Hello,

We build loading cells for lathes and machining centres and sell them through regional dealers. We want an arm of our own: a floor-standing, general-purpose industrial arm with six axes, to move workpieces between machines and pallets. We expect to sell 300 a year.

It must carry 25 kg, gripper included, with the load's centre on the flange's axis, 200 mm from the wrist's bending axis. The rated reach is 1840 mm from the base's turning axis to the wrist centre, to the nearest 10 mm. The arm must turn through at least 300° on its base. For our cycle times the first three axes need at least 150°/s and the three wrist axes 300°/s.

Our pedestals have four M16 threads on a 250 mm square. Grippers fit a flange to ISO 9409-1-50-4-M6. The controller stands in its own cabinet and supplies three-phase 220 V. Dealers unload with truck forks of 100 by 45 mm, and many have light floors, so the arm without its cabinet must stay under 280 kg.

The air around the machines holds coolant mist and fine chips, so we ask for IP54. The first three axes need mechanical stops to ISO 10218-1, good for full load, speed and reach. After such a crash a dealer should get the arm running again with small spare parts, not with a new main body. He must also be able to change any motor without separating the arm's main bodies.

The arm should cost us no more than €12,000 to build, cabinet excluded. How and where the pieces are made is up to you.

Regards

The designer's answer:

**What 25 kg asks of each joint**

The load is 250 N. With the arm stretched level, its centre lies 0.900 + √(0.170² + 0.970²) = 1.885 m from the shoulder axis and asks 471 N m there. With the links I estimate 1130 N m at the shoulder and 361 N m at the elbow. The wrist's bending axis sees 250 × 0.2 = 50 N m, plus about 2.5 for the wrist itself.

**Dividing up 1840 mm**

The shoulder axis stands 150 mm ahead of the turning axis. The upper arm is 900 mm long. The forearm runs 170 mm off the elbow axis and 770 mm to the wrist centre. Reach is 150 + 900 + √(170² + 770²) = 1838.5 mm.

A shoulder on the turning axis would need an upper arm 150 mm longer. The load and some 44 kg of elbow, forearm and wrist would then add 69 × 9.81 × 0.15 = 102 N m. That makes 1232 N m, over the 1225 N m of the reducer I want to use. With the offset the reducer should hold the arm alone, and I can leave out a balancer, with its cost and mass.

**One arm beside the joints**

The upper arm hangs on one side of shoulder and elbow, carried by the reducers' own main bearings. A fork round both joints would need a second bearing at each, bored in line with the first. The single arm bows outward and is hollow, so the cable conduit runs inside it.

Its waist is about 92 by 74 mm outside and 76 by 58 inside. The shoulder drive's full peak of 3060 N m would give about 3,060,000 / 45,000 = 68 MPa there. It is ductile iron: aluminium of the same section would bend more than twice as far. Beyond the elbow axis stiffness matters less than weight, so elbow, forearm and wrist body are aluminium A356.

**Turning on a hollow middle**

Leads outside the first joint would wind up over 340° of travel. I take a hollow cycloidal reducer with a 60 mm tube through it, bored 52. The motor then has to stand beside the axis. A 21-tooth pinion drives an 87-tooth wheel, module 2, so the ratio is 32.54 × 87 / 21 = 134.8.

The 3 kW motor gives 14.3 × 134.8 × 0.8 = 1540 N m, and the reducer is rated 980. At 170°/s the motor turns at 3820 rpm, of 4000 allowed. The arm's tilting moment goes through this reducer's bearings, whose moment rating the supplier has to confirm.

**Shoulder and elbow**

The shoulder takes the same motor on a 121:1 reducer. The motor gives 14.3 × 121 × 0.8 = 1384 N m, the reducer 1225, and 1130 is needed. The peak of 3060 N m leaves 1930 for lifting. At an estimated 203 kg m², rotor included, that reaches 170°/s in about 0.31 s, if the motor holds 32 N m up to 3430 rpm.

The elbow has a 1.5 kW motor on 126:1. It gives 484 N m, the reducer 412, and 361 is needed.

**Three small motors for the wrist**

Axes 4, 5 and 6 share one 400 W motor of 1.27 N m, which keeps price and dealers' stock down.

- Axis 4: 62/34 teeth and 50:1 give 1.27 × 91.2 × 0.7 = 81 N m. With the wrist bent square the load asks 52.5.
- Axis 5: 80:1 gives 71 N m for the same 52.5.
- Axis 6: 50:1 gives 44 N m. A load 100 mm off the flange's axis would ask 25.

Motor 4 lies inside the elbow, where the room is 70 mm wide. Motors 5 and 6 lie across the forearm and drive toothed belts under its side covers. Placing them behind the elbow would take nested shafts through axis 4, with more gears and bearings. The price of belts is that four leads must twist through axis 4; a loose turn in the forearm takes up ±200°. Axis 6's drive crosses axis 5, so the controller has to correct for that.

**Stopping a runaway arm**

At full load and speed, with the motor off, I estimate 1190 J for the shoulder: 753 in the arm, 139 in the rotor, 299 from weight over the overrun. A rigid stop giving 3 mm, with hardly any overrun, would still see (753 + 139) / 0.003 N, or about 300 kN. So shoulder and elbow each stop on a steel tube that folds.

The shoulder's tubes are 19.9 mm outside and 17 inside, of S355. The drive's peak alone puts 3060 / 0.125 = 24.5 kN on one, or 291 MPa, so it springs back; with the stretched arm's weight on top it could yield. In a crash it should fold at about 36 kN and use 33 mm of some 39. The elbow's tubes, 17.9 by 15.5 in S235, should fold at about 22 kN and use 13.2 mm of 20.3 for 290 J. That is for common bar, which yields at about 300 MPa. The softest, at 225 for bar over 16 mm, folds at about 16.5 kN and takes (290 + 21) / 16.5 = 18.8 mm, the 21 J being weight over the longer overrun. Tubes 8 mm shorter would have only 14.3 mm and be folded solid first. The longer ones cost the elbow 5° at each end of its travel.

On the turning axis a steel dog bends instead. Its neck of 20 by 17 mm yields fully at 900 × 17 × 20² / 4 = 1.53 kN m. An estimated 930 J in the arm and 170 J in the rotor bend it by 1100 / 1530 rad, or 41°. Over the 40 mm down to the block its skin stretches by 10 × 0.72 / 40 = 18% or more and may crack; if bending tests show that, the neck must be longer. It meets its block's steel at 171.5°, beyond a working range of ±170°.

**Keeping mist out and grease in**

Most static joints have O-rings, face sealant or 1.2 mm rubber squeezed to 1 mm. The connector plate's screws stand 62 mm apart at most, to keep it from bowing off its gasket. Turning shafts have lip seals, of FKM on the two fast pinions.

Leads in the open are jacketed. The thin-wall leads of axes 3 to 6 stay inside the conduit and closed castings, except motor 3's, which leave the elbow in sheaths. The conduit is made to flex at R 45 and lies at R 60 or more.

**Pieces for 300 arms a year**

The cost limit and this volume point to sand castings, milled at their seats and where parts pass closely; die-casting tools would be spread over too few pieces. The aluminium is used as cast, so its threads are long and their screws get only the preload of class 8.8. Sheet parts are laser-cut, shafts and flanges turned, gears hobbed. Motors, reducers, bearings, seals, belts and mitre gears are bought.

The foot has four 18 mm holes on the 250 mm square. Screwed-on brackets give fork windows of 115 by 59 mm.

**Building and servicing it**

The first reducer goes under the turret, then the base. Motor 1, the shoulder reducer, the upper arm and motor 2 follow. Wrist, forearm and elbow are built aside and hung on. The harness is threaded before lids and covers close.

Motors 1, 2 and 3 unscrew from outside, once the arm is propped. Motor 4 comes out through the elbow's lid with its pinion, whose 36 mm teeth pass its 38 mm seal. Motors 5 and 6 come out under the side covers. Notches at the joints restore the zeros.

**Check against the brief**

The model below doesn't yet have the earlier shoulder stop, the longer or stronger elbow tubes and the face sealant under motors 1, 2 and 3 that I ask for here; it can't be released without them.

- Load, 25 kg at 200 mm: not shown at the shoulder, where the estimated masses leave 8% of rated torque in hand. The parts must be weighed and the sum redone before release; over 1225 N m it needs lighter links or a balancer. Main bearings to be confirmed.
- Reach: met, 1838.5 mm, rated 1840.
- Turning range: met, 340°.
- Speeds: met by the gearing, 170, 170 and 200°/s, then 363, 350 and 540; cycle times to be tested.
- Mass: about 250 kg estimated; to be weighed.
- Pedestal, tool flange and supply: met, by 18 mm holes for M16 on a 250 mm square, four M6 on a 50 mm circle, and 200 V class motors, whose drivers take 220 V.
- Forks: they fit; the arm's balance on them is to be tested.
- IP54: to be tested, once motors 1, 2 and 3 get face sealant under their flanges, which the model lacks.
- Stops: to be tested on real tubes and a real dog. By the sum above the softest S235 leaves the elbow's tube only 1.5 mm of stroke in hand, on estimates; it must be made longer, or of bar with a higher certified yield, and crushing tests must confirm it.
- Repair with small parts: missed in one case. In a forward shoulder crash on a pedestal, at some base angles, the arm can strike an ear of the foot with about a quarter of its energy left, and sooner still the fork brackets or the connectors' hoods, which stand further out. The turret's lug must catch the arm sooner on its way forward, by an angle to be worked out so that it clears all three even at the tube's full stroke; the shoulder loses as much forward range. Elsewhere tubes, or dog, pads and dowels, are replaced; to be tested.
- Motor changes: met.
- €12,000: not costed; all pieces and the assembly must be priced before release. Sand castings, shared motors and no balancer serve it.

Three more weak spots stay open. The load's centre is only 68 mm ahead of the flange: the buyer has yet to say whether his grippers suit that. The conduit's loops stand out beside the arm: the clearances in his cells will show whether they need a guard. The harness has no couplers, so it is changed whole: he must agree to that, or I must add couplers.

design.py (build123d, millimetres) builds the pieces and their assembly, and ends with product, the parts list, where each made piece names the folder of its shop programs. Its other words: bodies: what moves as one, the first standing still; joins: how the copies of a body hold; joints: a tree, each at 0 in the pose drawn; couples: gears, screws, belts and cables; cables: drawn only; order: each copy with the way it comes from, and how far; show: about six seconds of the product at work; stands: false if it is held, hung or bolted down; mounted: what a wall, door or bench holds; in_place: wound, tied or threaded where it sits; yearly: how many are made in a year; spec: the ratings, loads, sizes and flows of such a product; drives: what moves each axis; tools: tool points with their payload; unit: two parts of one bought reducer or screw; tolerances: datums, sizes and fits that matter, by piece. Part 1 of 5:

FILE: design.py
"""Six-axis industrial arm, 25 kg, 1840 mm."""

import math
from functools import cache
from typing import NamedTuple

from build123d import *


# ---------------------------------------------------------------- axes and pose
SHOULDER_X, SHOULDER_Z = 150, 475
ARM_LENGTH, ELBOW_OFFSET, FOREARM_LENGTH, WRIST_LENGTH = 900, 170, 770, 132
ARM_LEAN, FOREARM_PITCH = 15, 9
# The controller's ranges, backward positive: axis 2 from upright, axis 3 from square. At 180 the elbow's conduit would meet the upper arm.
RANGE_1, RANGE_2, RANGE_3, OVERRUN = 170, (-160, 98), (-80, 155), 2  # each buffer is touched so far beyond its range

ARM = Pos(SHOULDER_X, 0, SHOULDER_Z) * Rot(0, -90 - ARM_LEAN, 0)  # x up the arm, z to its back
ELBOW = ARM * Pos(ARM_LENGTH, 0, 0) * Rot(0, 90 + ARM_LEAN - FOREARM_PITCH, 0)  # on axis 3, x along the forearm
FOREARM = ELBOW * Pos(0, 0, ELBOW_OFFSET)  # on axis 4
WRIST = FOREARM * Pos(FOREARM_LENGTH, 0, 0)  # at the wrist centre

# ---------------------------------------------------------------- standard sizes
PITCH = {3: 0.5, 4: 0.7, 5: 0.8, 6: 1.0, 8: 1.25, 10: 1.5, 12: 1.75, 16: 1.5, 25: 1.5, 36: 1.5}  # from 16: fine, for plugs and glands
TAP_DRILL = {3: 2.5, 4: 3.3, 5: 4.2, 6: 5.0, 8: 6.8, 10: 8.5, 12: 10.2, 16: 14.5, 25: 23.5, 36: 34.5}
CLEARANCE = {3: 3.4, 4: 4.5, 5: 5.5, 6: 6.6, 8: 9, 10: 11, 12: 13.5}
CAP_HEAD = {3: (5.5, 2.5), 4: (7, 3), 5: (8.5, 4), 6: (10, 5), 8: (13, 6), 10: (16, 8), 12: (18, 10)}  # ISO 4762: across, key
BUTTON_HEAD = {3: (5.7, 1.65, 2), 4: (7.6, 2.2, 2.5), 5: (9.5, 2.75, 3), 6: (10.5, 3.3, 4)}  # ISO 7380: across, high, key
DRILL_POINT, LEAD_IN, EDGE, SLIP, RUN, PRESS = 140, 0.8, 0.5, 0.04, 0.1, 0.02
GASKET, GASKET_SHEET = 1, 1.2  # as squeezed, and as cut
CORD, O_GROOVE = 2, (2.8, 1.55)  # O-rings, and their face grooves: wide, deep
DRAFT = math.tan(math.radians(1.2))
DOWEL, DOWEL_DEEP = (12, 28), (16.5, 12.5)  # ISO 8734, hardened: across, long; and its holes in the iron and in the steel
DOWEL_PLAY, DOWEL_POSITION = 0.03, 0.02  # a dowel is pressed into the iron and slides into the steel, whose holes are so much wider; the zone that holds each hole's axis


class Holes(NamedTuple):
    """Like holes in a face, whose normal points out of the metal. kind: "through", "blind", "reamed", "tapped" or "tapped through"."""
    face: Plane
    points: list
    d: float
    depth: float
    kind: str = "through"
    sink: tuple = ()  # a counterbore: diameter, depth

    @property
    def drilled(self):
        """How deep the drill's full diameter goes."""
        return self.depth + {"tapped": 2 * PITCH.get(self.d, 0), "reamed": 1.5}.get(self.kind, 0)


class Bore(NamedTuple):
    """A stepped bore with a lead-in: (diameter, depth from the face), the widest first."""
    face: Plane
    steps: list


class Notch(NamedTuple):
    """A slot that an end mill cuts from the origin of its floor along x. Unless said, a zero mark: a 3 mm blade enters both of a pair in the pose as drawn."""
    floor: Plane
    long: float
    deep: float
    wide: float = 3


class Round(NamedTuple):
    """A turned shape about z: (diameter, from, to) outside and inside, from below. Outside corners are chamfered."""
    outside: list
    inside: list = []


class Servo(NamedTuple):
    """A flange-mounted servo motor; stator, brake and encoder end so far behind its face."""
    side: float
    pilot: float
    pilot_high: float
    circle: float
    screw: int
    flange: float
    stator: float
    brake: float
    encoder: float
    cap: float
    shaft: float
    shaft_long: float
    key: float
    end_screw: int

    @property
    def shoulder(self):
        """Across the shaft's shoulder, which is flush with the pilot."""
        return self.shaft + 3


class Cycloidal(NamedTuple):
    """A two-stage cycloidal reducer with through-bolts; z = 0 is its case's seat and +z the way to its output."""
    flange: float
    flange_thick: float
    spigot: float
    spigot_long: float
    carrier: float
    output: float
    case_circle: float
    case_screw: int
    bolt_circle: float
    bolt: int
    bolts: int
    bolt_seat: float
    gear: float
    crank_circle: float
    crank: float


class StrainWave(NamedTuple):
    """A hat-type strain wave unit: the flexspline's flange with the crossed-roller bearing, then the circular spline."""
    flange: float
    flange_thick: float
    flange_circle: float
    spline: float
    spline_long: float
    spline_circle: float
    mesh: float


class Crush(NamedTuple):
    """A crush tube with one closed end. Its axis passes the joint's at the lever's distance; from that point it is so far (root) to the face of its block."""
    d: float
    bore: float
    end: float
    lever: float
    root: float
    y: float


def top(z, x=0, y=0):
    return Plane((x, y, z), (1, 0, 0), (0, 0, 1))


def under(z, x=0, y=0):
    return Plane((x, y, z), (1, 0, 0), (0, 0, -1))


def near(y, x=0, z=0):
    return Plane((x, y, z), (1, 0, 0), (0, -1, 0))


def far(y, x=0, z=0):
    return Plane((x, y, z), (1, 0, 0), (0, 1, 0))


def front(x, y=0, z=0):
    return Plane((x, y, z), (0, 1, 0), (1, 0, 0))


def back(x, y=0, z=0):
    return Plane((x, y, z), (0, -1, 0), (-1, 0, 0))


def polar(r, angle, x=0, y=0):
    return (x + r * math.cos(math.radians(angle)), y + r * math.sin(math.radians(angle)))


def radial(plane, r, angle, v=0):
    """The plane turned about its normal, then moved r along its x and v across."""
    return Plane(plane.location * Rot(0, 0, angle) * Pos(r, v, 0))


def circle_of(d, count, start=0.0):
    return [polar(d / 2, start + 360 * k / count) for k in range(count)]


def grid(xs, ys):
    return [(x, y) for x in xs for y in ys]


def grease_port(face, long, d=10):
    """A plug's thread, and the way on from it into a gear chamber."""
    return [Holes(face, [(0, 0)], d, d + 3, "tapped"), Holes(face, [(0, 0)], math.floor(TAP_DRILL[d]), long)]


# ---------------------------------------------------------------- bought drives
BIG_MOTOR = Servo(130, 110, 5, 145, 8, 12, 104, 144, 218, 104, 22, 60, 6, 6)  # axes 1 and 2
ELBOW_MOTOR = Servo(100, 95, 3, 115, 8, 11, 112, 150, 168, 66, 19, 45, 6, 6)
SMALL_MOTOR = Servo(60, 50, 3, 70, 5, 7, 70, 100, 124, 48, 14, 30, 5, 5)  # axes 4, 5 and 6
SHOULDER_GEAR = Cycloidal(221, 14, 182, 46, 160, 26, 202, 8, 124, 10, 20, -32, 40, 76, 24)
ELBOW_GEAR = Cycloidal(159, 12, 128, 38, 110, 24, 144, 6, 82, 8, 16, -26, 30, 48, 16)
BEND_GEAR = StrainWave(110, 22, 102, 85, 12, 77, 63.5)  # size 25
CASE_SCREWS = 16
HUB_GAP = 1  # between the hub of a gear and its motor's end shield
RATIO = {1: 32.54, 2: 121, 3: 126, 4: 50, 5: 80, 6: 50}  # of the reducers

# ---------------------------------------------------------------- stops of axes 2 and 3
# A steel block is keyed and screwed to the upper arm. On each of its sides stands a crush tube, whose closed end bears a thin polyurethane buffer and meets a flat cast lug.
CRUSH = {2: Crush(20, 17, 4, 125, -30, -108), 3: Crush(18, 15.5, 3, 97, 6, -60)}
CRUSH_SEAT, CRUSH_RIM, CRUSH_GLUE = 4, 2, 0.1  # how deep a tube stands in its block; the metal over it; what comes off its diameter for the retaining compound
BUFFER, BUFFER_REACH, LUG_GAP = (18, 2), 30, 3  # across, thick; to its face, measured like a tube's root
CRUSH_MORE, LUG_LATE = {2: 0, 3: 8}, 5  # the elbow's tubes reach so much further; its lugs meet them so many degrees short of flat, and lie flat in mid-fold
BLOCK_TURN, BLOCK_SPREAD = {2: 6, 3: 8}, {2: 42, 3: 0}  # degrees from the arm's middle to the first tube's lever, and on to the second's
BLOCK_AT, BLOCK_Y = {2: (125, -44.5), 3: (104, 0)}, {2: -122, 3: -95}  # the key's middle, along and across the first lever; the block's seat
BLOCK_KEY, BLOCK_KEY_DEEP, BLOCK_PLAY = {2: (37, 20), 3: (44, 14)}, 8, (0.2, 0.5)  # the keyway: long, wide; what comes off the key's width and height
BLOCK_POINTS = {2: grid((-8.5, 8.5), [0]), 3: grid([CRUSH[3].lever - BLOCK_AT[3][0]], (-16, 16))}
BLOCK_PAD, BLOCK_PAD_TURN, BLOCK_BOSS = (-22, 27, -21, 20), 20, 55  # axis 2 has a pad that follows the arm's edge, and axis 3 a round boss
BLOCK_SPOT = (66, 3)  # the spot face on each: across, deep

# ---------------------------------------------------------------- base
FOOT_X, FOOT_THICK, FOOT_HALF, ANCHOR_SQUARE = 12, 23, 130, 250
BASE_TOP, DECK_UNDER = 144, 118
CONE = [(FOOT_THICK - 2, 10, 143, 129), (60, 6, 130.5, 125), (100, 2.5, 124.5, 121), (BASE_TOP, 0.5, 121, 119)]  # z, x of its middle, half sizes
BOX_BACK, BOX_HALF, BOX_ROOF = -164, 72, 16
WINDOW = (108, 102, 71)  # wide, high, z of its middle
BRACKET_THICK, BRACKET_BEND, BRACKET_SPAN, BRACKET_TOE = 8, 10, 77, 30
BRACKET_Z, BRACKET_REACH, FORK_WINDOW = (4, 102), 289, (158, 273, 23, 82)
BRACKET_HOLE_X, BRACKET_HOLE_Z = 45, (17, 41)
PLUG_ANGLE, PLUG_Z, PLUG_SEAT = -70, 126, 118
MARK_X, MARK_Z, MARK_SIZE = 120, 135, (26, 14, 2)
STOP_X, STOP_NOSE, STOP_HALF, STOP_HIGH = (BOX_BACK, -143), -121, 42, 34
STOP_ANGLE = RANGE_1 + 1.5  # where the dog lies flat on the block's steel nose
STOP_PAD, STOP_GROOVE = (12, 4, 12), (2.5, 16, 16)  # a pad that it touches first: long, thick, high; its groove: deep, z of the lower edge, and the T-slot cutter
PLATE_X, PLATE_THICK, PLATE_SIZE, PLATE_Z = BOX_BACK - GASKET, 5, (138, 132), 74
SOCKET_Y, SOCKET_Z, SOCKET_CUT = 28, 80, (35, 82)  # size 16 B heavy connectors
SHELF_Z, SHELF_THICK, SHELF_SIZE, STANDOFF = 23, 1.5, (76, 96, 15), 8  # long, wide, high
BOARD_SIZE, BOARD_X, BOARD_THICK = (56, 92), PLATE_X + 45, 1.6
FLOOR_RECESS, FLOOR_THICK = 5, 2
FLOOR_POINTS = [(x, s * y) for x, y in ((137, 30), (106, 81), (10, 114), (-86, 81), (-130, 63)) for s in (1, -1)]
BOARD_HOLES, BATTERY_PLUG, HOLDER_PEGS = grid((-23, 23), (-41, 41)), (16, 24), [(-14, -23.25), (-2, 23.25)]

RING_D, RING_Z, RING_SPIGOT = 234, (154, 218), (196, 10)  # the case of the first reducer; its spigot enters before the wheel's bearing does
CARRIER_D, CARRIER_Z, TUBE_D = 180, 140, 60
RING_POINTS = [polar(108.5, a) for a in (22.5 * k for k in range(16)) if a not in (90, 315)]  # none at the pinion, or at 315 degrees
CARRIER_POINTS = circle_of(140, 9, 30)

# The reducer's pilot, an O-ring inside its screws, a pocket for the grease, and the cable tube's bore
BASE_SEAT = Bore(top(BASE_TOP), [(CARRIER_D, BASE_TOP - CARRIER_Z), (120.6, BASE_TOP - CARRIER_Z + O_GROOVE[1]), (112, 8), (TUBE_D, BASE_TOP - DECK_UNDER)])
TUBE_RING_SEAT = TUBE_D + 2 * O_GROOVE[0]
CARRIER_HOLES = Holes(top(CARRIER_Z), CARRIER_POINTS, CLEARANCE[12], CARRIER_Z - DECK_UNDER)
ANCHOR_HOLES = Holes(under(0, FOOT_X), grid(*[(-ANCHOR_SQUARE / 2, ANCHOR_SQUARE / 2)] * 2), 18, FOOT_THICK)
DOWEL_HOLES = Holes(under(0), grid([165], (-92, 92)), 12, FOOT_THICK, "reamed through")
FLOOR_HOLES = Holes(under(FLOOR_RECESS), FLOOR_POINTS, 4, 8, "tapped")
TUBE_HOLES = Holes(under(DECK_UNDER), circle_of(76, 4), 5, 10, "tapped")
STOP_HOLES = Holes(top(BASE_TOP), grid([sum(STOP_X) / 2], (-16, 16)), 8, 15, "tapped")
STOP_DOWEL_HOLES = Holes(top(BASE_TOP), grid([sum(STOP_X) / 2], (-32, 32)), DOWEL[0], DOWEL_DEEP[0], "reamed")
GREASE_WAY = Holes(top(CARRIER_Z), [polar(50, PLUG_ANGLE)], 8, CARRIER_Z - PLUG_Z, "blind")
EARTH_ANGLE = -30
EARTH_HOLE = Holes(under(DECK_UNDER), [polar(53, -EARTH_ANGLE)], 5, 10, "tapped")  # in the bare, milled deck
BOND_HOLE = Holes(near(-BOX_HALF - 2, -134, 58), [(0, 0)], 5, 9, "tapped")  # for the earth strap to the floor
PLUG_FACE = Plane((*polar(PLUG_SEAT, PLUG_ANGLE), PLUG_Z), (0, 0, 1), (*polar(1, PLUG_ANGLE), 0))
PLUG_HOLE = Holes(PLUG_FACE, [(0, 0)], 16, 13, "tapped")
PLUG_WAY = Holes(PLUG_FACE, [(0, 0)], 8, PLUG_SEAT - 47, "blind")
BRACKET_HOLES = [Holes(face, [(x, z * up) for x in (-BRACKET_HOLE_X, BRACKET_HOLE_X) for z in BRACKET_HOLE_Z], 10, 15, "tapped")
                 for face, up in ((near(-FOOT_HALF, FOOT_X), 1), (far(FOOT_HALF, FOOT_X), -1))]
# A screw at each corner and in the middle of each side keeps the connector plate down on its gasket
PLATE_HOLES = Holes(back(BOX_BACK, 0, PLATE_Z), grid((-62, 0, 62), (-59, 59)) + grid((-62, 62), [0]), 5, 12, "tapped")
MARK_HOLES = Holes(front(MARK_X, 0, MARK_Z), grid((-8, 8), [0]), 3, 6, "tapped")
SOCKET_POINTS = [(y + dy, SOCKET_Z - PLATE_Z + dz) for y in (-SOCKET_Y, SOCKET_Y) for dy, dz in grid((-16, 16), (-51.5, 51.5))]
SHELF_POINTS = grid((-SOCKET_Y, SOCKET_Y), [SHELF_Z + 10 - PLATE_Z])
# A blade between the sockets, to which the leads are tied
HARNESS_Y, HARNESS_Z, HARNESS_SIZE, HARNESS_TIES, HARNESS_NOTCH = 4.5, 75, (86, 38, 15), (68, 79), (4.4, 1.5)
HARNESS_SCREWS = grid((-8, 8), [9.5])
HARNESS_POINTS = [(z - HARNESS_Y, HARNESS_Z + y - PLATE_Z) for y, z in HARNESS_SCREWS]
POWER_D, ENCODER_D = 11, 6  # the jacketed cables of motors 1 and 2
TIED = {"power 1": (POWER_D, -11.5, 1), "power 2": (POWER_D, -0.5, 1), "power 3 to 6": (12, 11, 1),
        "signal 1": (ENCODER_D, -8, -1), "signal 2": (ENCODER_D, -2, -1), "signal 3 to 6": (10, 6, -1)}  # across, height, side

# ---------------------------------------------------------------- turret and the gears of axis 1
TURRET_D, DECK_Z, CHAMBER_D, CHAMBER_Z, BUSH_Z, BOSS_Z = 238, 300, 186, 273, 282, 307
DRUM_D, DRUM_Y = 236, (-88, 20)
BELLY = [(228, 366), (186, 312), (150, 284), (116, 266), (70, 251), (20, 245)]  # x, z of the sweep from the drum to the platform
BELLY_POCKET = [(108, 305), (148, 303), (178, 326), (200, 356), (108, 356)]  # x, z; open to the motor's side
CHEEK = [(12, -110), (40, -113), (110, -111), (170, -102), (232, -91)]  # x, y of the crescent on the arm's side
CHEEK_BEVEL = (-12, -98)  # where its rear end runs out into the platform
MODULE_1, TEETH_1, WHEEL_Z = 2, (21, 87), (236, 256)
MOTOR_1_Y, MOTOR_1_Z = MODULE_1 * sum(TEETH_1) / 2, 295
DOG_X, DOG_Z, DOG_THICK, DOG_HALF, DOG_FOOT = 119, 229, 17, (10, 33), 165
LUG_Y = CRUSH[2].y - BUFFER[0] / 2

TURRET_SEAT = Bore(under(RING_Z[1]), [(RING_SPIGOT[0], RING_SPIGOT[1] + 1)])
# The bearing's outer ring slides in and floats 0.5 under a shoulder that clears its inner ring; then lip seal and cable bush
TURRET_HUB = Bore(under(259), [(90 + SLIP / 2, 9.5), (84, 10.5), (75, 23), (50, BOSS_Z - 259)])
RING_HOLES = Holes(under(RING_Z[1]), [(x, -y) for x, y in RING_POINTS], 8, 18, "tapped")
MOTOR_1_SEAT = Bore(top(MOTOR_1_Z, 0, MOTOR_1_Y), [(BIG_MOTOR.pilot, 7), (62, 19), (52, 69)])
MOTOR_1_HOLES = Holes(MOTOR_1_SEAT.face, circle_of(BIG_MOTOR.circle, 4, 45), 8, 15, "tapped")
DOG_HOLES = Holes(front(DOG_X, 0, DOG_Z), grid((-10.5, 10.5), [0]), 8, 15, "tapped")  # on both sides of a ring screw
DOG_DOWEL_HOLES = Holes(DOG_HOLES.face, grid((-23, 23), [0]), DOWEL[0], DOWEL_DEEP[0], "reamed")
SHOULDER_SEAT = Bore(near(DRUM_Y[0], SHOULDER_X, SHOULDER_Z), [(SHOULDER_GEAR.spigot, SHOULDER_GEAR.spigot_long + 2)])
SHOULDER_HOLES = Holes(SHOULDER_SEAT.face, circle_of(SHOULDER_GEAR.case_circle, CASE_SCREWS, 11.25), 8, 18, "tapped")
SHOULDER_BACK = Bore(far(DRUM_Y[1], SHOULDER_X, SHOULDER_Z), [(150, DRUM_Y[1] - DRUM_Y[0] - SHOULDER_SEAT.steps[0][1])])
SHOULDER_BACK_HOLES = Holes(SHOULDER_BACK.face, circle_of(176, 4), 10, 19, "tapped")
SHOULDER_RING_SEAT = Bore(SHOULDER_BACK.face, [(SHOULDER_BACK.steps[0][0] + 2 * O_GROOVE[0], O_GROOVE[1])])
SHOULDER_MARK = Notch(radial(SHOULDER_SEAT.face.offset(-8), DRUM_D / 2 - 3.5, 90 + ARM_LEAN + BLOCK_TURN[2] + BLOCK_SPREAD[2] / 2), 5, 8)  # faces the groove in the buffer block
# Where the old grease leaves axis 1, and the inlet of axis 2, on its motor's side
TURRET_VENT = grease_port(top(DECK_Z - 0.7, -50, -60), 28)
SHOULDER_PORT = grease_port(back(SHOULDER_X - DRUM_D / 2 - 0.5, -20, SHOULDER_Z), 45)

# ---------------------------------------------------------------- upper arm: x runs from axis 2 to axis 3
HUB_R, TIP_R, ARM_TAPER = 112, 76, 5
ARM_FLANK = [(135, 78), (240, 57), (330, 47), (410, 43), (500, 41), (600, 44), (700, 52), (800, 64)]  # x, half the width
ARM_OUTER = [(-125, -173), (0, -200), (135, -217), (240, -223), (330, -224), (500, -214), (700, -190), (800, -172), (890, -151), (990, -119)]  # x, y
ARM_INNER = [(-125, -163), (-40, -162), (20, -155), (96, -130), (160, -119), (300, -116), (600, -114), (800, -110), (990, -104)]
GROOVE = (205, 604, 7)  # from, to, deep
ARM_WALL, ARM_CORE_R = 8, (10, 4)  # the hollow's corners under the thick roof, and between thin walls, where more metal would go unfed
NECKS = [(0, 95, -111, -137, -154, 19), (ARM_LENGTH, 66, -61, -84, -110, 15)]  # x, radius, y of its face, of the floor, of the hub; hub radius
ARM_PADS, PAD_SIZE = [(190, -228), (627, -211)], (28, 60)
CLAMP_SEATS, CLAMP_FOOT = [(74, -160), (858, -118)], (16, 56, 6)
CLAMP_RINGS = [(12, 36, -10), (-12, 32, 26)]  # the ring's middle along the arm and off the seat, and its tilt
CONDUIT_D, CLAMP_D, CLAMP_LONG, CLAMP_MOUTH, CLAMP_SLIT = 22, 36, 38, 8, 3
TIE, TIE_AT = (3.6, 1.2), (-13, 13)  # wide, thick; and where two ties lie along a clamp
ELBOW_LUG_Y = -76

# The old grease of axes 2 and 3 leaves each carrier by its cranks' bores, gathers in a pocket inside its bolts, and comes out at a plug behind a rib of the recess
ARM_SEATS = [Bore(far(y, x), [(gear.carrier, 3), (gear.crank_circle + gear.crank + 2, 6)]) for (x, _, y, *_), gear in zip(NECKS, (SHOULDER_GEAR, ELBOW_GEAR))]
ARM_OUTLETS = [Holes(near(floor, x), [point], 10, face - seat.steps[1][1] - floor, "tapped through") for (x, _, face, floor, *_), seat, point in zip(NECKS, ARM_SEATS, ((-42, 13), (23, 13)))]
ARM_HOLES = [Holes(seat.face.offset(-3), circle_of(gear.bolt_circle, gear.bolts), gear.bolt, depth, "tapped")
             for seat, gear, depth in zip(ARM_SEATS, (SHOULDER_GEAR, ELBOW_GEAR), (14.5, 12))]
PAD_HOLES = [Holes(near(y, x), grid([0], (-19, 19)), 8, 10, "tapped") for x, y in ARM_PADS]
CLAMP_HOLES = [Holes(near(y, x), grid([0], (-23.5, 23.5)), 4, 8, "tapped") for x, y in CLAMP_SEATS]
BLOCK_SEATS = {a: radial(far(BLOCK_Y[a], x), BLOCK_AT[a][0], angle - BLOCK_TURN[a], BLOCK_AT[a][1]) for a, x, angle in ((2, 0, 0), (3, ARM_LENGTH, 180))}
BLOCK_HOLES = [Holes(BLOCK_SEATS[2].offset(-BLOCK_KEY_DEEP), BLOCK_POINTS[2], 8, 16, "tapped"), Holes(BLOCK_SEATS[3], BLOCK_POINTS[3], 8, 14, "tapped")]

# ---------------------------------------------------------------- elbow: axis 3 is the y axis
ELBOW_D, ELBOW_Y, WEB_HALF = 170, (-40, 46), 46
BARREL_X, BARREL_D, COLLAR_X, COLLAR_D = -56, 138, (128, 176), 154
FLUTE_ANGLES, FLUTE_WIDE, ROLL_CIRCLE = (-36, -18, 0, 18, 36), 13, 128
ROLL_POINTS = [polar(ROLL_CIRCLE / 2, a + turn) for turn in (0, 180) for a in FLUTE_ANGLES]
TOP_LUGS, TOP_LUG_SIZE, TOP_LUG_Z = (60, 110), (18, 68), 258
REAR_X, REAR_SLOPE = -12, 30
REAR = Plane((REAR_X, 0, ELBOW_OFFSET), (0, -1, 0), (-math.cos(math.radians(REAR_SLOPE)), 0, math.sin(math.radians(REAR_SLOPE))))
GLAND_X, GLAND_Y = 68, 55
# The gear case of axis 4 lies between the bulkhead and the reducer, shut by two lip seals and three O-rings
BULKHEAD_X, ROLL_X, ROLL_D, PINION_ROOM_D = 114, 144, 142, 42
MODULE_4, TEETH_4, WHEEL_X = 1, (34, 62), (126, 138)
MOTOR_4_DROP, MOTOR_4_PLATE, PLATE_4_SPIGOT = MODULE_4 * sum(TEETH_4) / 2, 10, 5
PLATE_4_POINTS = [polar(28.5, a, 0, -MOTOR_4_DROP) for a in (-20, 20, 160, 200)]
LID_POINTS = grid((-22, 22), [68]) + grid((-50, 50), [0]) + grid((-40, 40), [-78])  # from axis 4, up the slope; the middle pair keeps the long sides down on the gasket

ELBOW_SEAT = Bore(near(ELBOW_Y[0]), [(ELBOW_GEAR.spigot, ELBOW_GEAR.spigot_long + 2)])
ELBOW_HOLES = Holes(ELBOW_SEAT.face, circle_of(ELBOW_GEAR.case_circle, CASE_SCREWS, 11.25), 6, 15, "tapped")
ELBOW_BACK = Bore(far(ELBOW_Y[1]), [(98, ELBOW_Y[1] - ELBOW_Y[0] - ELBOW_SEAT.steps[0][1])])
ELBOW_BACK_HOLES = Holes(ELBOW_BACK.face, circle_of(140, 4), 8, 17, "tapped")
ROLL_SEAT = Bore(front(COLLAR_X[1], 0, ELBOW_OFFSET), [(d, COLLAR_X[1] - x) for d, x in ((ROLL_D, ROLL_X), (70, WHEEL_X[0] - 1), (40, WHEEL_X[0] - 8), (34, BULKHEAD_X))])  # reducer, wheel, lip seal, tube
PLATE_4_SEAT = (64, 1.5)  # a boss on the bulkhead, round the pinion's room: across, high
PLATE_4_RING_SEAT = Holes(back(BULKHEAD_X, 0, ELBOW_OFFSET - MOTOR_4_DROP), [(0, 0)], PINION_ROOM_D + 2 * O_GROOVE[0], O_GROOVE[1])
ROLL_HOLES = Holes(front(ROLL_X, 0, ELBOW_OFFSET), ROLL_POINTS, CLEARANCE[6], ROLL_X - COLLAR_X[0] - 1)
# The side of an end mill faces the seat of each washer behind the collar
ROLL_SPOTS = {s: [Notch(Plane((ROLL_X - ROLL_HOLES.depth - 3, y - s * FLUTE_WIDE / 2, ELBOW_OFFSET + z - FLUTE_WIDE / 2), (0, 0, 1), (0, s, 0)), FLUTE_WIDE, COLLAR_D / 2 + FLUTE_WIDE / 2 - s * y, 6)
                  for y, z in ROLL_POINTS if s * y > 0] for s in (-1, 1)}
PLATE_4_HOLES = Holes(ROLL_HOLES.face, PLATE_4_POINTS, CLEARANCE[5], ROLL_X - BULKHEAD_X, sink=(9.5, 8.5))
PINION_ROOM = Holes(ROLL_HOLES.face, [(0, -MOTOR_4_DROP)], PINION_ROOM_D, ROLL_X - BULKHEAD_X)  # bored with the reducer's seat; it centres the motor plate
ROLL_PORT_X, ROLL_PORT_SPOT = 136, 12  # grease goes in at the pinion and leaves at the top
ROLL_PORTS = [grease_port(far(61, ROLL_PORT_X, ELBOW_OFFSET - MOTOR_4_DROP), 42, 6), grease_port(top(ELBOW_OFFSET + COLLAR_D / 2, ROLL_PORT_X), 44, 6)]
ELBOW_MARK = Notch(radial(ELBOW_SEAT.face.offset(-8), ELBOW_D / 2 - 2.5, 270 + ARM_LEAN - FOREARM_PITCH + BLOCK_TURN[3]), 5, 8)  # faces the groove in the buffer block
COLLAR_MARK = Notch(far(COLLAR_D / 2 - 2, COLLAR_X[1] - 8, ELBOW_OFFSET), 8, 2)
LID_HOLES = Holes(REAR, LID_POINTS, 4, 9, "tapped")
GLAND_HOLES = [Holes(near(-GLAND_Y, GLAND_X, ELBOW_OFFSET), [(0, 0)], 36, 14, "tapped through"),
               Holes(far(GLAND_Y, GLAND_X, ELBOW_OFFSET), [(0, 0)], 25, 14, "tapped through")]
ELBOW_RING_SEAT = Bore(ELBOW_BACK.face, [(ELBOW_BACK.steps[0][0] + 2 * O_GROOVE[0], O_GROOVE[1])])
ELBOW_PORT = grease_port(back(-ELBOW_D / 2 - 0.5, 16), 38)  # the inlet of axis 3, on its motor's side
TOP_LUG_HOLES = Holes(top(TOP_LUG_Z), grid(TOP_LUGS, (-24, 24)), 8, 12, "tapped")

# ---------------------------------------------------------------- forearm: axis 4 is the x axis
ROOT_X, COVER_X = COLLAR_X[1] + 1, 322
HALF_HIGH, SIDE_Y, COVER_Y, BULGE_Y = 62, 66, 79, 93
THROAT_X, THROAT_R, NOTCH_X, CHEEK_Y = 665, 26, 649, 56.5
# What stays as cast inside the fork is 4 from the wrist, or more. A T-slot cutter faces a land round each bore, and the cheeks where the wrist's milled rim passes
BOSS_D, BOSS_Y, LAND_D, LAND_Y = 118, 48.5, (110, 96), (53, 46.5)  # the lands: near, far
CHEEK_TRACK = (59.5, 60, 100, 128)  # from the axis, wide; from and to, in degrees up and down
ROOM_HALF, SIDE_WINDOW, ROOT_WALL = (44, 55), (345, 654, 33), 23
KEEL = [(200, 75), (430, 61.5)]  # x, radius: the round root runs out along the top and the underside
MOTOR_X = {5: FOREARM_LENGTH - 150, 6: FOREARM_LENGTH - 250}  # belts of 450 and 650
MOTOR_Y, MOTOR_PLATE = 56, (72, 95, 6)
PULLEY_TEETH, PULLEY_D, BELT_Y, BELT_WIDE = 30, 46.6, 77.5, 9  # HTD 5M
SLOT_POINTS = grid((-24, 24), (-40, 40))
COVER_POINTS = grid(range(338, 739, 100), (-55, 55)) + [(FOREARM_LENGTH + 55, 0)]
ROOT_POINTS = circle_of(96, 12, 15)
SIDES = [near(-SIDE_Y), far(SIDE_Y)]

# The seats of the wrist's drives
ROOT_SEAT = Bore(back(ROOT_X), [(112, 2), (44, 5), (30, ROOT_WALL)])
ROOT_HOLES = Holes(back(ROOT_X + 2), ROOT_POINTS, 6, 15.5, "tapped")
COVER_HOLES = [Holes(face, COVER_POINTS, 4, 8.5, "tapped") for face in SIDES]
SLOT_HOLES = [Holes(face, SLOT_POINTS, 5, 12, "tapped through") for face in (near(-MOTOR_Y, MOTOR_X[5]), far(MOTOR_Y, MOTOR_X[6]))]
BEND_SEAT = Bore(near(-SIDE_Y, FOREARM_LENGTH), [(88, 3), (66, SIDE_Y - LAND_Y[0])])  # the input shaft's housing
BEND_PILOT = LAND_Y[0] + 2  # the floor of the circular spline's recess in the near land
BEND_HOLES = Holes(BEND_SEAT.face.offset(-BEND_SEAT.steps[0][1]), circle_of(BEND_GEAR.spline_circle, 16, 11.25), CLEARANCE[4], SIDE_Y - BEND_SEAT.steps[0][1] - BEND_PILOT)
SUPPORT_SEAT = Bore(far(SIDE_Y, FOREARM_LENGTH), [(72, 9), (68, 17.5), (63, SIDE_Y - LAND_Y[1])])  # bearing, lip seal
CAP_HOLES = Holes(SUPPORT_SEAT.face, circle_of(83, 4, 45), 4, 8, "tapped")
# A bracket hooks over the near window's upper edge and holds the wrist motors' leads
TIE_X, TIE_Z, TIE_SIZE, TIE_SLOT = 410, 30, (82, 30, 18), (4.4, 2, 5.3)  # its blade's top; long, wide, high; a slot for the tie, and how far off the axis
TIE_HOLES = Holes(SIDES[0], grid((TIE_X - 8, TIE_X + 8), [TIE_Z + 11]), 4, 8.5, "tapped")
FOREARM_MARKS = [Notch(far(COLLAR_D / 2 - 2, ROOT_X), 8, 2), Notch(far(CHEEK_Y - 0.5, FOREARM_LENGTH + HALF_HIGH - 0.5), 3, 10)]  # of axes 4 and 5

# ---------------------------------------------------------------- wrist: axis 5 is the y axis, axis 6 the x axis
WRIST_HALF, WRIST_HUB, WRIST_D, WRIST_RIM_X, WRIST_FACE, WRIST_FLAT = 44, 92, 110, 68, 84, (66, 64)
WRIST_DRUM, WRIST_DRUM_Y = 120, (-47, -6, 8)  # round the reducer of axis 5: its face, its end, and where it has run into the hub
FLANGE_THICK, MITRE_FACE, MITRE_SEAT, TRUNNION_D = 12, 11.4, 26, 55
MITRE_MODULE, MITRE_TEETH, SHIM = 1.5, 20, 0.5  # a shim behind each gear is picked to the measured depth of its shoulder
TWIST_POINTS = circle_of(100, 12)

# The seats of reducers and trunnion
BEND_FLOOR = BEND_PILOT - BEND_GEAR.spline_long - BEND_GEAR.flange_thick  # from the wrist's middle to the seat of the flexspline's flange
WRIST_SEAT = Bore(near(WRIST_DRUM_Y[0]), [(BEND_GEAR.flange, -WRIST_DRUM_Y[0] - BEND_FLOOR)])
WRIST_HOLES = Holes(near(-BEND_FLOOR), circle_of(BEND_GEAR.flange_circle, 12, 15), 4, 10.5, "tapped")  # the front two open into the mitre gears' room
PILOT_BEARING, PILOT_BOSS = (12, 37, 12), 47  # the inner bearing of axis 5's input shaft, whose outer ring slides into a boss inside the flexspline
PILOT_SEAT = Bore(near(-BEND_FLOOR - PILOT_BEARING[2]), [(PILOT_BEARING[1], PILOT_BEARING[2] + 0.2)])
TRUNNION_SEAT = Bore(far(WRIST_HALF), [(34, WRIST_HALF + BEND_FLOOR)])
TRUNNION_HOLES = Holes(TRUNNION_SEAT.face, circle_of(44, 6), 4, 9.5, "tapped")
TWIST_SEAT = Bore(front(WRIST_FACE), [(80, 24), (36, WRIST_FACE)])
TWIST_HOLES = Holes(TWIST_SEAT.face, TWIST_POINTS, 5, 13.5, "tapped")
WRIST_PORT_SPOT = 18
WRIST_PORTS = [grease_port(under(-48, 50), 32), grease_port(top(WRIST_HUB / 2, 0, 16), 33)]  # into the mitre gears' room
WRIST_MARK = Notch(far(WRIST_D / 2 - 2.5, WRIST_FLAT[1] - 2), 4, 2.5)

# The tool flange is ISO 9409-1-50-4-M6.
TOOL_FLANGE = Round([(31.5 - SLIP, -3, 0), (63, 0, FLANGE_THICK)], [(20, -3, FLANGE_THICK - 6), (31.5, FLANGE_THICK - 6, FLANGE_THICK)])
TOOL_HOLES = Holes(top(FLANGE_THICK), circle_of(50, 4, 45), 6, FLANGE_THICK, "tapped through")
TOOL_PIN = Holes(top(FLANGE_THICK), [(0, 25)], 6, 7, "reamed")
FLANGE_HOLES = Holes(top(FLANGE_THICK), circle_of(50, 8, 22.5), CLEARANCE[4], FLANGE_THICK, sink=(7.5, 4.5))
FLANGE_MARK = Notch(radial(under(5), 32, -90), 2, 5)

# ---------------------------------------------------------------- turned pieces; but for the bush's top
CABLE_TUBE = Round([(88, -5, 0), (TUBE_D - SLIP, 0, 159)], [(52, -5, 159)])
CABLE_TUBE_HOLES = Holes(under(-5), TUBE_HOLES.points, CLEARANCE[5], 5)
CONDUIT_Y, GROMMET_THICK = -7, 12
LEADS = [(POWER_D, -6.3, 12), (ENCODER_D, -16, 3.5), (POWER_D, 6.3, 12), (ENCODER_D, 16, 3.5)]  # of motors 1 and 2, beside the conduit: across, x, y
SPARE_WAY = (6, -16, -4.2)  # for the user's air hose; a plug shuts it
CABLE_BUSH = Round([(74.8, -4, 0), (50.1, 0, 39)], [(40, -4, 39 - GROMMET_THICK), (43, 39 - GROMMET_THICK, 39)])
CENTRE_WHEEL = Round([(MODULE_1 * (TEETH_1[1] + 2), 0, 20), (76, 20, 22), (70 + PRESS, 22, 32)], [(110, 0, 3), (62, 3, 32)])
CENTRE_WHEEL_HOLES = Holes(top(20), circle_of(96, 6), CLEARANCE[6], 17, sink=(11, 7))
# Each pinion lies with a collar on its motor shaft's shoulder
PINION_1 = Round([(MODULE_1 * (TEETH_1[0] + 2), 0, 24), (36, 24, 40.5), (48, 40.5, 56 - HUB_GAP), (BIG_MOTOR.shoulder, 56 - HUB_GAP, 56)], [(BIG_MOTOR.shaft, 0, 56)])
PINION_4 = Round([(SMALL_MOTOR.shoulder, 0, HUB_GAP), (38, HUB_GAP, 5.5), (28, 5.5, 19), (MODULE_4 * (TEETH_4[0] + 2), 19, 32)], [(SMALL_MOTOR.shaft, 0, 32)])  # its teeth pass the seal, so motor 4 comes out through the lid
WHEEL_4 = Round([(MODULE_4 * (TEETH_4[1] + 2), 0, 12)], [(32, 0, 10), (52, 10, 12)])
WHEEL_4_HOLES = Holes(under(0), circle_of(42, 4, 45), CLEARANCE[3], 10, sink=(6.5, 3.5))
ROLL_TUBE = Round([(30 - SLIP, -63, RUN), (43.8, RUN, 3)], [(25, -63, 3)])  # its O-ring holds the flange in a pocket that is deeper, so the forearm alone lies on the reducer
SHOULDER_FLANGE = Round([(SHOULDER_BACK.steps[0][0] - SLIP, -16, 0), (200, 0, 16)], [(46, -16, -10), (55, -10, 9), (BIG_MOTOR.pilot, 9, 16)])
ELBOW_FLANGE = Round([(ELBOW_BACK.steps[0][0] - SLIP, -12, 0), (160, 0, 10)], [(36, -12, -8), (42, -8, 5), (ELBOW_MOTOR.pilot, 5, 10)])
SHOULDER_FLANGE_HOLES = [Holes(top(16), SHOULDER_BACK_HOLES.points, CLEARANCE[10], 16), Holes(top(16), circle_of(BIG_MOTOR.circle, 4, 45), 8, 10, "tapped")]
ELBOW_FLANGE_HOLES = [Holes(top(10), ELBOW_BACK_HOLES.points, CLEARANCE[8], 10), Holes(top(10), circle_of(ELBOW_MOTOR.circle, 4, 45), 8, 10, "tapped through")]
# The bearing at the mitre gear is pressed in and locates the cross shaft; the one at the pulley slides in its seat and floats over its shoulder
BEARING_FLOAT = 0.2
TRUNNION = Round([(34 - SLIP, -16, 0), (TRUNNION_D + PRESS, 0, 22)], [(24 - PRESS / 2, -16, -10), (21, -10, 16 - BEARING_FLOAT), (24 + SLIP / 2, 16 - BEARING_FLOAT, 22)])
TRUNNION_BOLT_HOLES = Holes(top(22), TRUNNION_HOLES.points, CLEARANCE[4], 22)
CROSS_SHAFT = Round([(10 + PRESS, 11, MITRE_SEAT + SHIM), (15, MITRE_SEAT + SHIM, 28), (12 + PRESS / 2, 28, 66), (12 - PRESS, 66, 79)])
BEARING_SPACER = Round([(15, 0, 26)], [(12.1, 0, 26)])  # between the inner rings, so that the pulley's screw doesn't pull through the balls; a lip seal runs on it
CROSS_SHAFT_KEYS = [(10, 3, 1.8, 13.5, 23.5), (12, 4, 2.5, 67.5, 77.5)]  # DIN 6885: shaft, wide, deep, from, to
CROSS_SHAFT_HOLE = Holes(top(79), [(0, 0)], 4, 11, "tapped")

# The input of axis 5, z from the wrist's middle: inner bearing, shim, wave generator, a collar for the lip seal, outer bearing, pulley
WAVE_HUB = (35, 56)
BEND_SHAFT = Round([(12 + PRESS / 2, BEND_FLOOR, WAVE_HUB[1]), (16, WAVE_HUB[1], 60), (12 + PRESS / 2, 60, SIDE_Y), CROSS_SHAFT.outside[-1]])
BEND_SHAFT_KEYS = [(12, 4, 2.5, 42, 52), CROSS_SHAFT_KEYS[1]]
BEND_HOUSING = Round([(BEND_SEAT.steps[1][0] - SLIP, 57, SIDE_Y - BEND_SEAT.steps[0][1]), (BEND_SEAT.steps[0][0] - 1, SIDE_Y - BEND_SEAT.steps[0][1], 67.5)], [(24 - PRESS / 2, 57, SIDE_Y), (21, SIDE_Y, 67.5)])
BEND_HOUSING_HOLES = Holes(top(BEND_HOUSING.outside[1][2]), BEND_HOLES.points, CLEARANCE[4], BEND_HOUSING.outside[1][2] - BEND_HOUSING.outside[1][1])
WRIST_PULLEY = Round([(19, 0, 2.5), (24, 2.5, 6), (PULLEY_D, 6, 17)], [(12, 0, 14), (22, 14, 17)])
PULLEY_GROOVE = (1.6, 0.5, 2.1)  # HTD 5M: the radii of root and tips, deep


# ================================================================ sketches and features
def outline(plane, corners):
    """A polygon on a plane; a corner (u, v, r) is rounded."""
    face = Face(Wire.make_polygon([c[:2] for c in corners]))
    for u, v, r in (c for c in corners if len(c) > 2 and c[2]):
        face = face.fillet_2d(r, [face.vertices().sort_by_distance((u, v, 0))[0]])
    return plane * face


def oblong(plane, u0, u1, v0, v1, r=0):
    return outline(plane, [(u0, v0, r), (u1, v0, r), (u1, v1, r), (u0, v1, r)])


def disc(plane, d, u=0, v=0):
    return plane * Face(Wire.make_circle(d / 2, top(0, u, v)))


def egg(plane, u0, r0, u1, r1):
    """Two circles on the plane's x axis and their common tangents."""
    a = math.degrees(math.acos((r0 - r1) / (u1 - u0)))
    p, q, s, t = polar(r0, a, u0), polar(r0, -a, u0), polar(r1, -a, u1), polar(r1, a, u1)
    return plane * Face(Wire([Edge.make_three_point_arc(p, (u0 - r0, 0), q), Edge.make_line(q, s), Edge.make_three_point_arc(s, (u1 + r1, 0), t), Edge.make_line(t, p)]))


def prism(face, plane, length):
    return Solid.extrude(face, plane.z_dir * length)


def blend(*faces, ruled=True):
    return Solid.make_loft([f.outer_wire() for f in faces], ruled)


def spun(corners, plane=Plane.XY):
    """A profile of (radius, z) turned about the plane's normal."""
    return plane * Solid.revolve(outline(Plane.XZ, corners), 360, Axis.Z)


def stud(plane, d, high, u=0, v=0):
    """A round boss with draft, d across at its top, which lies in the plane."""
    return spun([(0, 0), (d / 2, 0), (d / 2 + 2 * DRAFT * high, -high), (0, -high)], Plane(plane.from_local_coords((u, v, 0)), plane.x_dir, plane.z_dir))


def pad(plane, u0, u1, v0, v1, high, r=3, slope=2 * DRAFT):
    """An oblong boss with draft, whose top lies in the plane."""
    g = slope * high
    return blend(oblong(plane, u0, u1, v0, v1, r), oblong(plane.offset(-high), u0 - g, u1 + g, v0 - g, v1 + g, r + g))


def remove(*tools):
    add(list(tools), mode=Mode.SUBTRACT)


def ease(body, radius, *places):
    """Fillets the edges whose middles lie nearest these places."""
    edges = body.edges()
    fillet([min(edges, key=lambda e: (e @ 0.5 - Vector(p)).length) for p in places], radius)


def both_sides(*places):
    return [(x, s * y, z) for x, y, z in places for s in (1, -1)]


def edges_at(body, plane):
    return [e for e in body.edges() if all(abs(plane.to_local_coords(e @ t).Z) < 1e-3 for t in (0, 0.5, 1))]


def point_of(d):
    return d / 2 / math.tan(math.radians(DRILL_POINT / 2))


def drill(*patterns):
    for h in patterns:
        core = TAP_DRILL[h.d] if h.kind == "tapped" else round(h.d - 0.2, 1) if h.kind == "reamed" else h.d
        side = [(h.sink[0] / 2, 0), (h.sink[0] / 2, -h.sink[1]), (h.d / 2, -h.sink[1])] if h.sink else [(h.d / 2, 0)]
        if "through" in h.kind:
            end = [(h.d / 2, -h.depth - 0.5), (0, -h.depth - 0.5)]
        else:
            end = [(h.d / 2, -h.depth), (core / 2, -h.depth)] * (core < h.d) + [(core / 2, -h.drilled), (0, -h.drilled - point_of(core))]
        tool = spun([(0, 0), *side, *end])
        remove(*[tool.moved(h.face.location * Pos(*p)) for p in h.points])


def bore(*bores):
    for b in bores:
        r = b.steps[0][0] / 2
        wall, z = [(0, 0), (r + LEAD_IN, 0)], -LEAD_IN
        for d, depth in b.steps:
            wall, z = wall + [(d / 2, z), (d / 2, -depth)], -depth
        remove(spun(wall + [(0, z)], b.face))


def cut_notch(*notches):
    remove(*[prism(egg(n.floor, 0, n.wide / 2, n.long, n.wide / 2), n.floor, n.deep + 1) for n in notches])


def lug_flank(angle, way, radii, centre=(0, 0)):
    """Corners on the flat that a buffer meets, when its block stands at this angle and turns that way."""
    return [polar(way * BUFFER_REACH, angle + 90, *polar(r, angle, *centre)) for r in radii]


def contour(steps, way, edge=EDGE):
    """(radius, z) along the outside (way 1) or the inside (way -1) of a turned shape, from below."""
    line = []
    for k, (d, z0, z1) in enumerate(steps):
        r = d / 2
        low, high = (not 0 <= j < len(steps) or way * (d - steps[j][0]) > 2 * edge for j in (k - 1, k + 1))
        line += [(r - way * edge, z0), (r, z0 + edge)] if low and edge else [(r, z0)]
        line += [(r, z1 - edge), (r - way * edge, z1)] if high and edge else [(r, z1)]
    return line


def turn(shape, edge=EDGE):
    """Revolves a turned shape into the part that is being built."""
    inside = contour(shape.inside, -1, edge) or [(0, shape.outside[0][1]), (0, shape.outside[-1][2])]
    revolve(outline(Plane.XZ, contour(shape.outside, 1, edge) + inside[::-1]), Axis.Z)


def keyway(d):
    """DIN 6885: the width of a hub's keyway, and its floor's distance from the axis."""
    wide, deep = {10: (3, 1.4), 12: (4, 1.8), 14: (5, 2.3), 19: (6, 2.8), 22: (6, 2.8)}[d]
    return wide, d / 2 + deep


def cut_keyway(d, z0, z1):
    wide, floor = keyway(d)
    extrude(oblong(top(z0), 0, floor, -wide / 2, wide / 2), z1 - z0, dir=(0, 0, 1), mode=Mode.SUBTRACT)


def cut_keyseat(d, wide, deep, z0, z1):
    floor = Plane((d / 2 - deep, 0, z0 + wide / 2), (0, 0, 1), (1, 0, 0))
    cut_notch(Notch(floor, z1 - z0 - wide, deep, wide))


def add_key(d, z0, z1):
    wide, floor = keyway(d)
    extrude(oblong(top(z0), 0, floor - 0.3, -wide / 2 + 0.01, wide / 2 - 0.01), z1 - z0, dir=(0, 0, 1))


BACKLASH_1, BACKLASH_4 = 0.02, 0.08  # off each gear, times the module; axis 1 loses 0.06 mm at full reach


def cut_teeth(module, teeth, z0, z1, backlash):
    """Involute gaps of 20 degrees; a tooth stands on +x."""
    pitch = module * teeth / 2
    base, root, tip = pitch * math.cos(math.radians(20)), pitch - 1.25 * module, pitch + 1.2 * module
    involute = lambda r: math.degrees(math.tan(a := math.acos(min(base / r, 1))) - a)
    half = lambda r: math.degrees((math.pi / 2 + backlash) * module / 2 / pitch) - involute(pitch) + involute(r)
    start = max(base, root + 0.35 * module)
    flank = lambda s: [polar(r, s * half(r)) for r in (start, (start + tip) / 2, tip)]
    foot = lambda s: polar(root, s * (half(start) - math.degrees(0.25 * module / root)))
    gap = Wire([Edge.make_three_point_arc(*flank(1)), Edge.make_line(flank(1)[2], flank(-1)[2]), Edge.make_three_point_arc(*flank(-1)),
                Edge.make_line(flank(-1)[0], foot(-1)), Edge.make_line(foot(-1), foot(1)), Edge.make_line(foot(1), flank(1)[0])])
    tool = Solid.extrude(Face(gap), (0, 0, z1 - z0))
    remove(*[tool.moved(Location((0, 0, z0), (0, 0, 360 * (k + 0.5) / teeth))) for k in range(teeth)])


def along(rows, x):
    """The second size of a table of (x, size), on a smooth curve through its rows."""
    curve = Edge.make_spline([Vector(*r) for r in rows])
    low, high = 0.0, 1.0
    for _ in range(20):
        low, high = ((low + high) / 2, high) if curve.position_at((low + high) / 2).X < x else (low, (low + high) / 2)
    return curve.position_at(low).Y


# ================================================================ base
def base_cone(wall=0):
    rows = [(z, x, a - wall, b - wall) for z, x, a, b in CONE]
    return Solid.make_loft([Wire([Edge.make_ellipse(a + 0.01, b, top(z, x))]) for z, x, a, b in rows])


def foot_corners(g=0):
    """The foot's outline, grown by g: two ears in front with the dowel holes, two at the back."""
    side, ear = FOOT_HALF + g, 148 + g
    half = [(156 + g, 55, 20), (183 + g, 78 - g, 10), (183 + g, 115, 14), (166 + g, ear, 18), (112 - g, ear, 8), (104 - g, side, 4),
            (-80 + g, side, 4), (-88 + g, ear, 8), (-139 - g, ear, 20), (-139 - g, 60, 0)]
    return half + [(x, -y, r) for x, y, r in half[::-1]]


@cache
def base_outside():
    with BuildPart() as body:
        add(blend(outline(top(0), foot_corners(0.25)), outline(top(FOOT_THICK), foot_corners(-0.25))))
        add(base_cone())
        lean = DRAFT * BASE_TOP
        add(blend(oblong(top(0), BOX_BACK, -60, -BOX_HALF - lean, BOX_HALF + lean, 3), oblong(top(BASE_TOP), BOX_BACK, -60, -BOX_HALF, BOX_HALF, 3)))
        for x in (FOOT_X - BRACKET_HOLE_X, FOOT_X + BRACKET_HOLE_X):  # pads for the fork brackets
            add(pad(top(54), x - 13, x + 13, -FOOT_HALF - 4, FOOT_HALF + 4, 54 - 2) & prism(oblong(top(0), -200, 200, -FOOT_HALF, FOOT_HALF), top(0), 60))
        ease(body, 4, *both_sides((129, 70, 23), (-98, 73, 83), (-80, 100, 23), (-122, 75, 23), (-139, 75, 12)))
    return body.part


@cache
def base_room():
    # The hollow for the cable loop, open to the floor
    with BuildPart() as room:
        add(blend(oblong(top(0), -112, 132, -108, 108, 104), oblong(top(DECK_UNDER - 3), -108, 110, -106, 106, 104)))
        fillet(edges_at(room, top(DECK_UNDER - 3)), 8)
        extrude(oblong(top(0), BOX_BACK + 16, -80, -58, 58, 8), BASE_TOP - BOX_ROOF - 4, dir=(0, 0, 1))
        fillet(edges_at(room, top(BASE_TOP - BOX_ROOF - 4)), 2)
        extrude(oblong(back(BOX_BACK, 0, WINDOW[2]), -WINDOW[0] / 2, WINDOW[0] / 2, -WINDOW[1] / 2, WINDOW[1] / 2, 8), 20, dir=(1, 0, 0))
    return room.part


def floor_corners(g):
    # The recess for the floor plate, grown by g
    half = [(144 + g, 52 + g / 2, 30), (76 + g / 2, 120 + g, 30), (-56 - g / 2, 120 + g, 30), (-108, 68 + g, 20), (-159 - g, 68 + g, 11)]
    return half + [(x, -y, r) for x, y, r in half[::-1]]


DECK_SPOT, PLUG_SPOT, PAD_HIGH = 176, 28, 56


def make_base():
    with BuildPart() as base:
        add(base_outside())
        remove(base_room())
        remove(prism(disc(under(DECK_UNDER), DECK_SPOT), under(0), 6))
        for holes in BRACKET_HOLES:
            remove(prism(oblong(holes.face, -BRACKET_SPAN - 10, BRACKET_SPAN + 10, -PAD_HIGH, PAD_HIGH), holes.face, 8))
        remove(prism(disc(PLUG_FACE, PLUG_SPOT), PLUG_FACE, 10))
        remove(prism(oblong(front(MARK_X), -30, 30, MARK_Z - 10, BASE_TOP + 5), front(0), 10))
        extrude(outline(top(0), floor_corners(0)), FLOOR_RECESS, dir=(0, 0, 1), mode=Mode.SUBTRACT)
        remove(prism(disc(top(DECK_UNDER), TUBE_RING_SEAT), top(0), O_GROOVE[1]))
        bore(BASE_SEAT)
        drill(CARRIER_HOLES, ANCHOR_HOLES, DOWEL_HOLES, TUBE_HOLES, EARTH_HOLE, BOND_HOLE, STOP_HOLES, STOP_DOWEL_HOLES, GREASE_WAY, PLUG_HOLE, PLUG_WAY,
              *BRACKET_HOLES, PLATE_HOLES, MARK_HOLES, FLOOR_HOLES)
    return base.part


# ================================================================ turret
def deck_at(y):
    """The deck falls to both sides of the parting."""
    return DECK_Z - DRAFT * abs(y)


def turret_sweep(y):
    """The side outline at y: the drum, and the belly that sweeps from it to the platform."""
    g = DRAFT * abs(y)
    rim = lambda a: polar(DRUM_D / 2 - g, a, SHOULDER_X, SHOULDER_Z)
    belly = [rim(-18)] + [(x - g * k, z + g * math.sqrt(1 - k * k)) for (x, z), k in zip(BELLY, (0.85, 0.7, 0.55, 0.4, 0.2, 0.05))]
    rest = [belly[-1], (CHEEK_BEVEL[0] + g, deck_at(y) - 0.3), (94 + g, deck_at(y) - 0.3), rim(244 + g / 2)]
    edges = [Edge.make_three_point_arc(rest[-1], rim(110), rim(-18)), Edge.make_spline([Vector(*p) for p in belly], [Vector(*polar(1, -108)), Vector(-1, -0.05)])]
    return near(y) * Face(Wire(edges + [Edge.make_line(p, q) for p, q in zip(rest, rest[1:])]))


def turret_step(y):
    """What the upper arm swings over."""
    g = DECK_Z - deck_at(y)
    horn = [Vector(x + g * k, z - g) for x, z, k in ((125, DECK_Z - 0.6, 0), (178, 318, 0.5), (224, 374, 1))]
    rest = [horn[-1], (290, horn[-1].Y), (290, 610), (0, 610), (0, horn[0].Y), horn[0]]
    return near(y) * Face(Wire([Edge.make_spline(horn, [Vector(1, 0), Vector(0.55, 0.83)])] + [Edge.make_line(p, q) for p, q in zip(rest, rest[1:])]))


def turret_platform():
    # With the seat of motor 1
    r, half = TURRET_D / 2, BIG_MOTOR.side / 2 + 2
    with BuildPart() as platform:
        with BuildSketch(Plane.XZ):
            with BuildLine():
                Polyline((r - 14, DECK_Z + 1), (0, DECK_Z + 1), (0, RING_Z[1]), (r, RING_Z[1]), (r, 243))
                TangentArc((r, 243), (r - 14, DECK_Z + 1), tangent=(0, 1))
            make_face()
        revolve(axis=Axis.Z)
        seat = lambda y, g: oblong(near(y), -half - g, half + g, 275 - g, DECK_Z + 1)
        add(blend(seat(30, 3.2), seat(MOTOR_1_Y + half - 10, 0.2), oblong(near(MOTOR_1_Y + half), 10 - half, half - 10, 275, DECK_Z + 1)))
        add(blend(*[oblong(near(y), -r - 5, r + 5, RING_Z[1] - 5, deck_at(y)) for y in (-r - 5, 0, 190)]), mode=Mode.INTERSECT)
    return platform.part
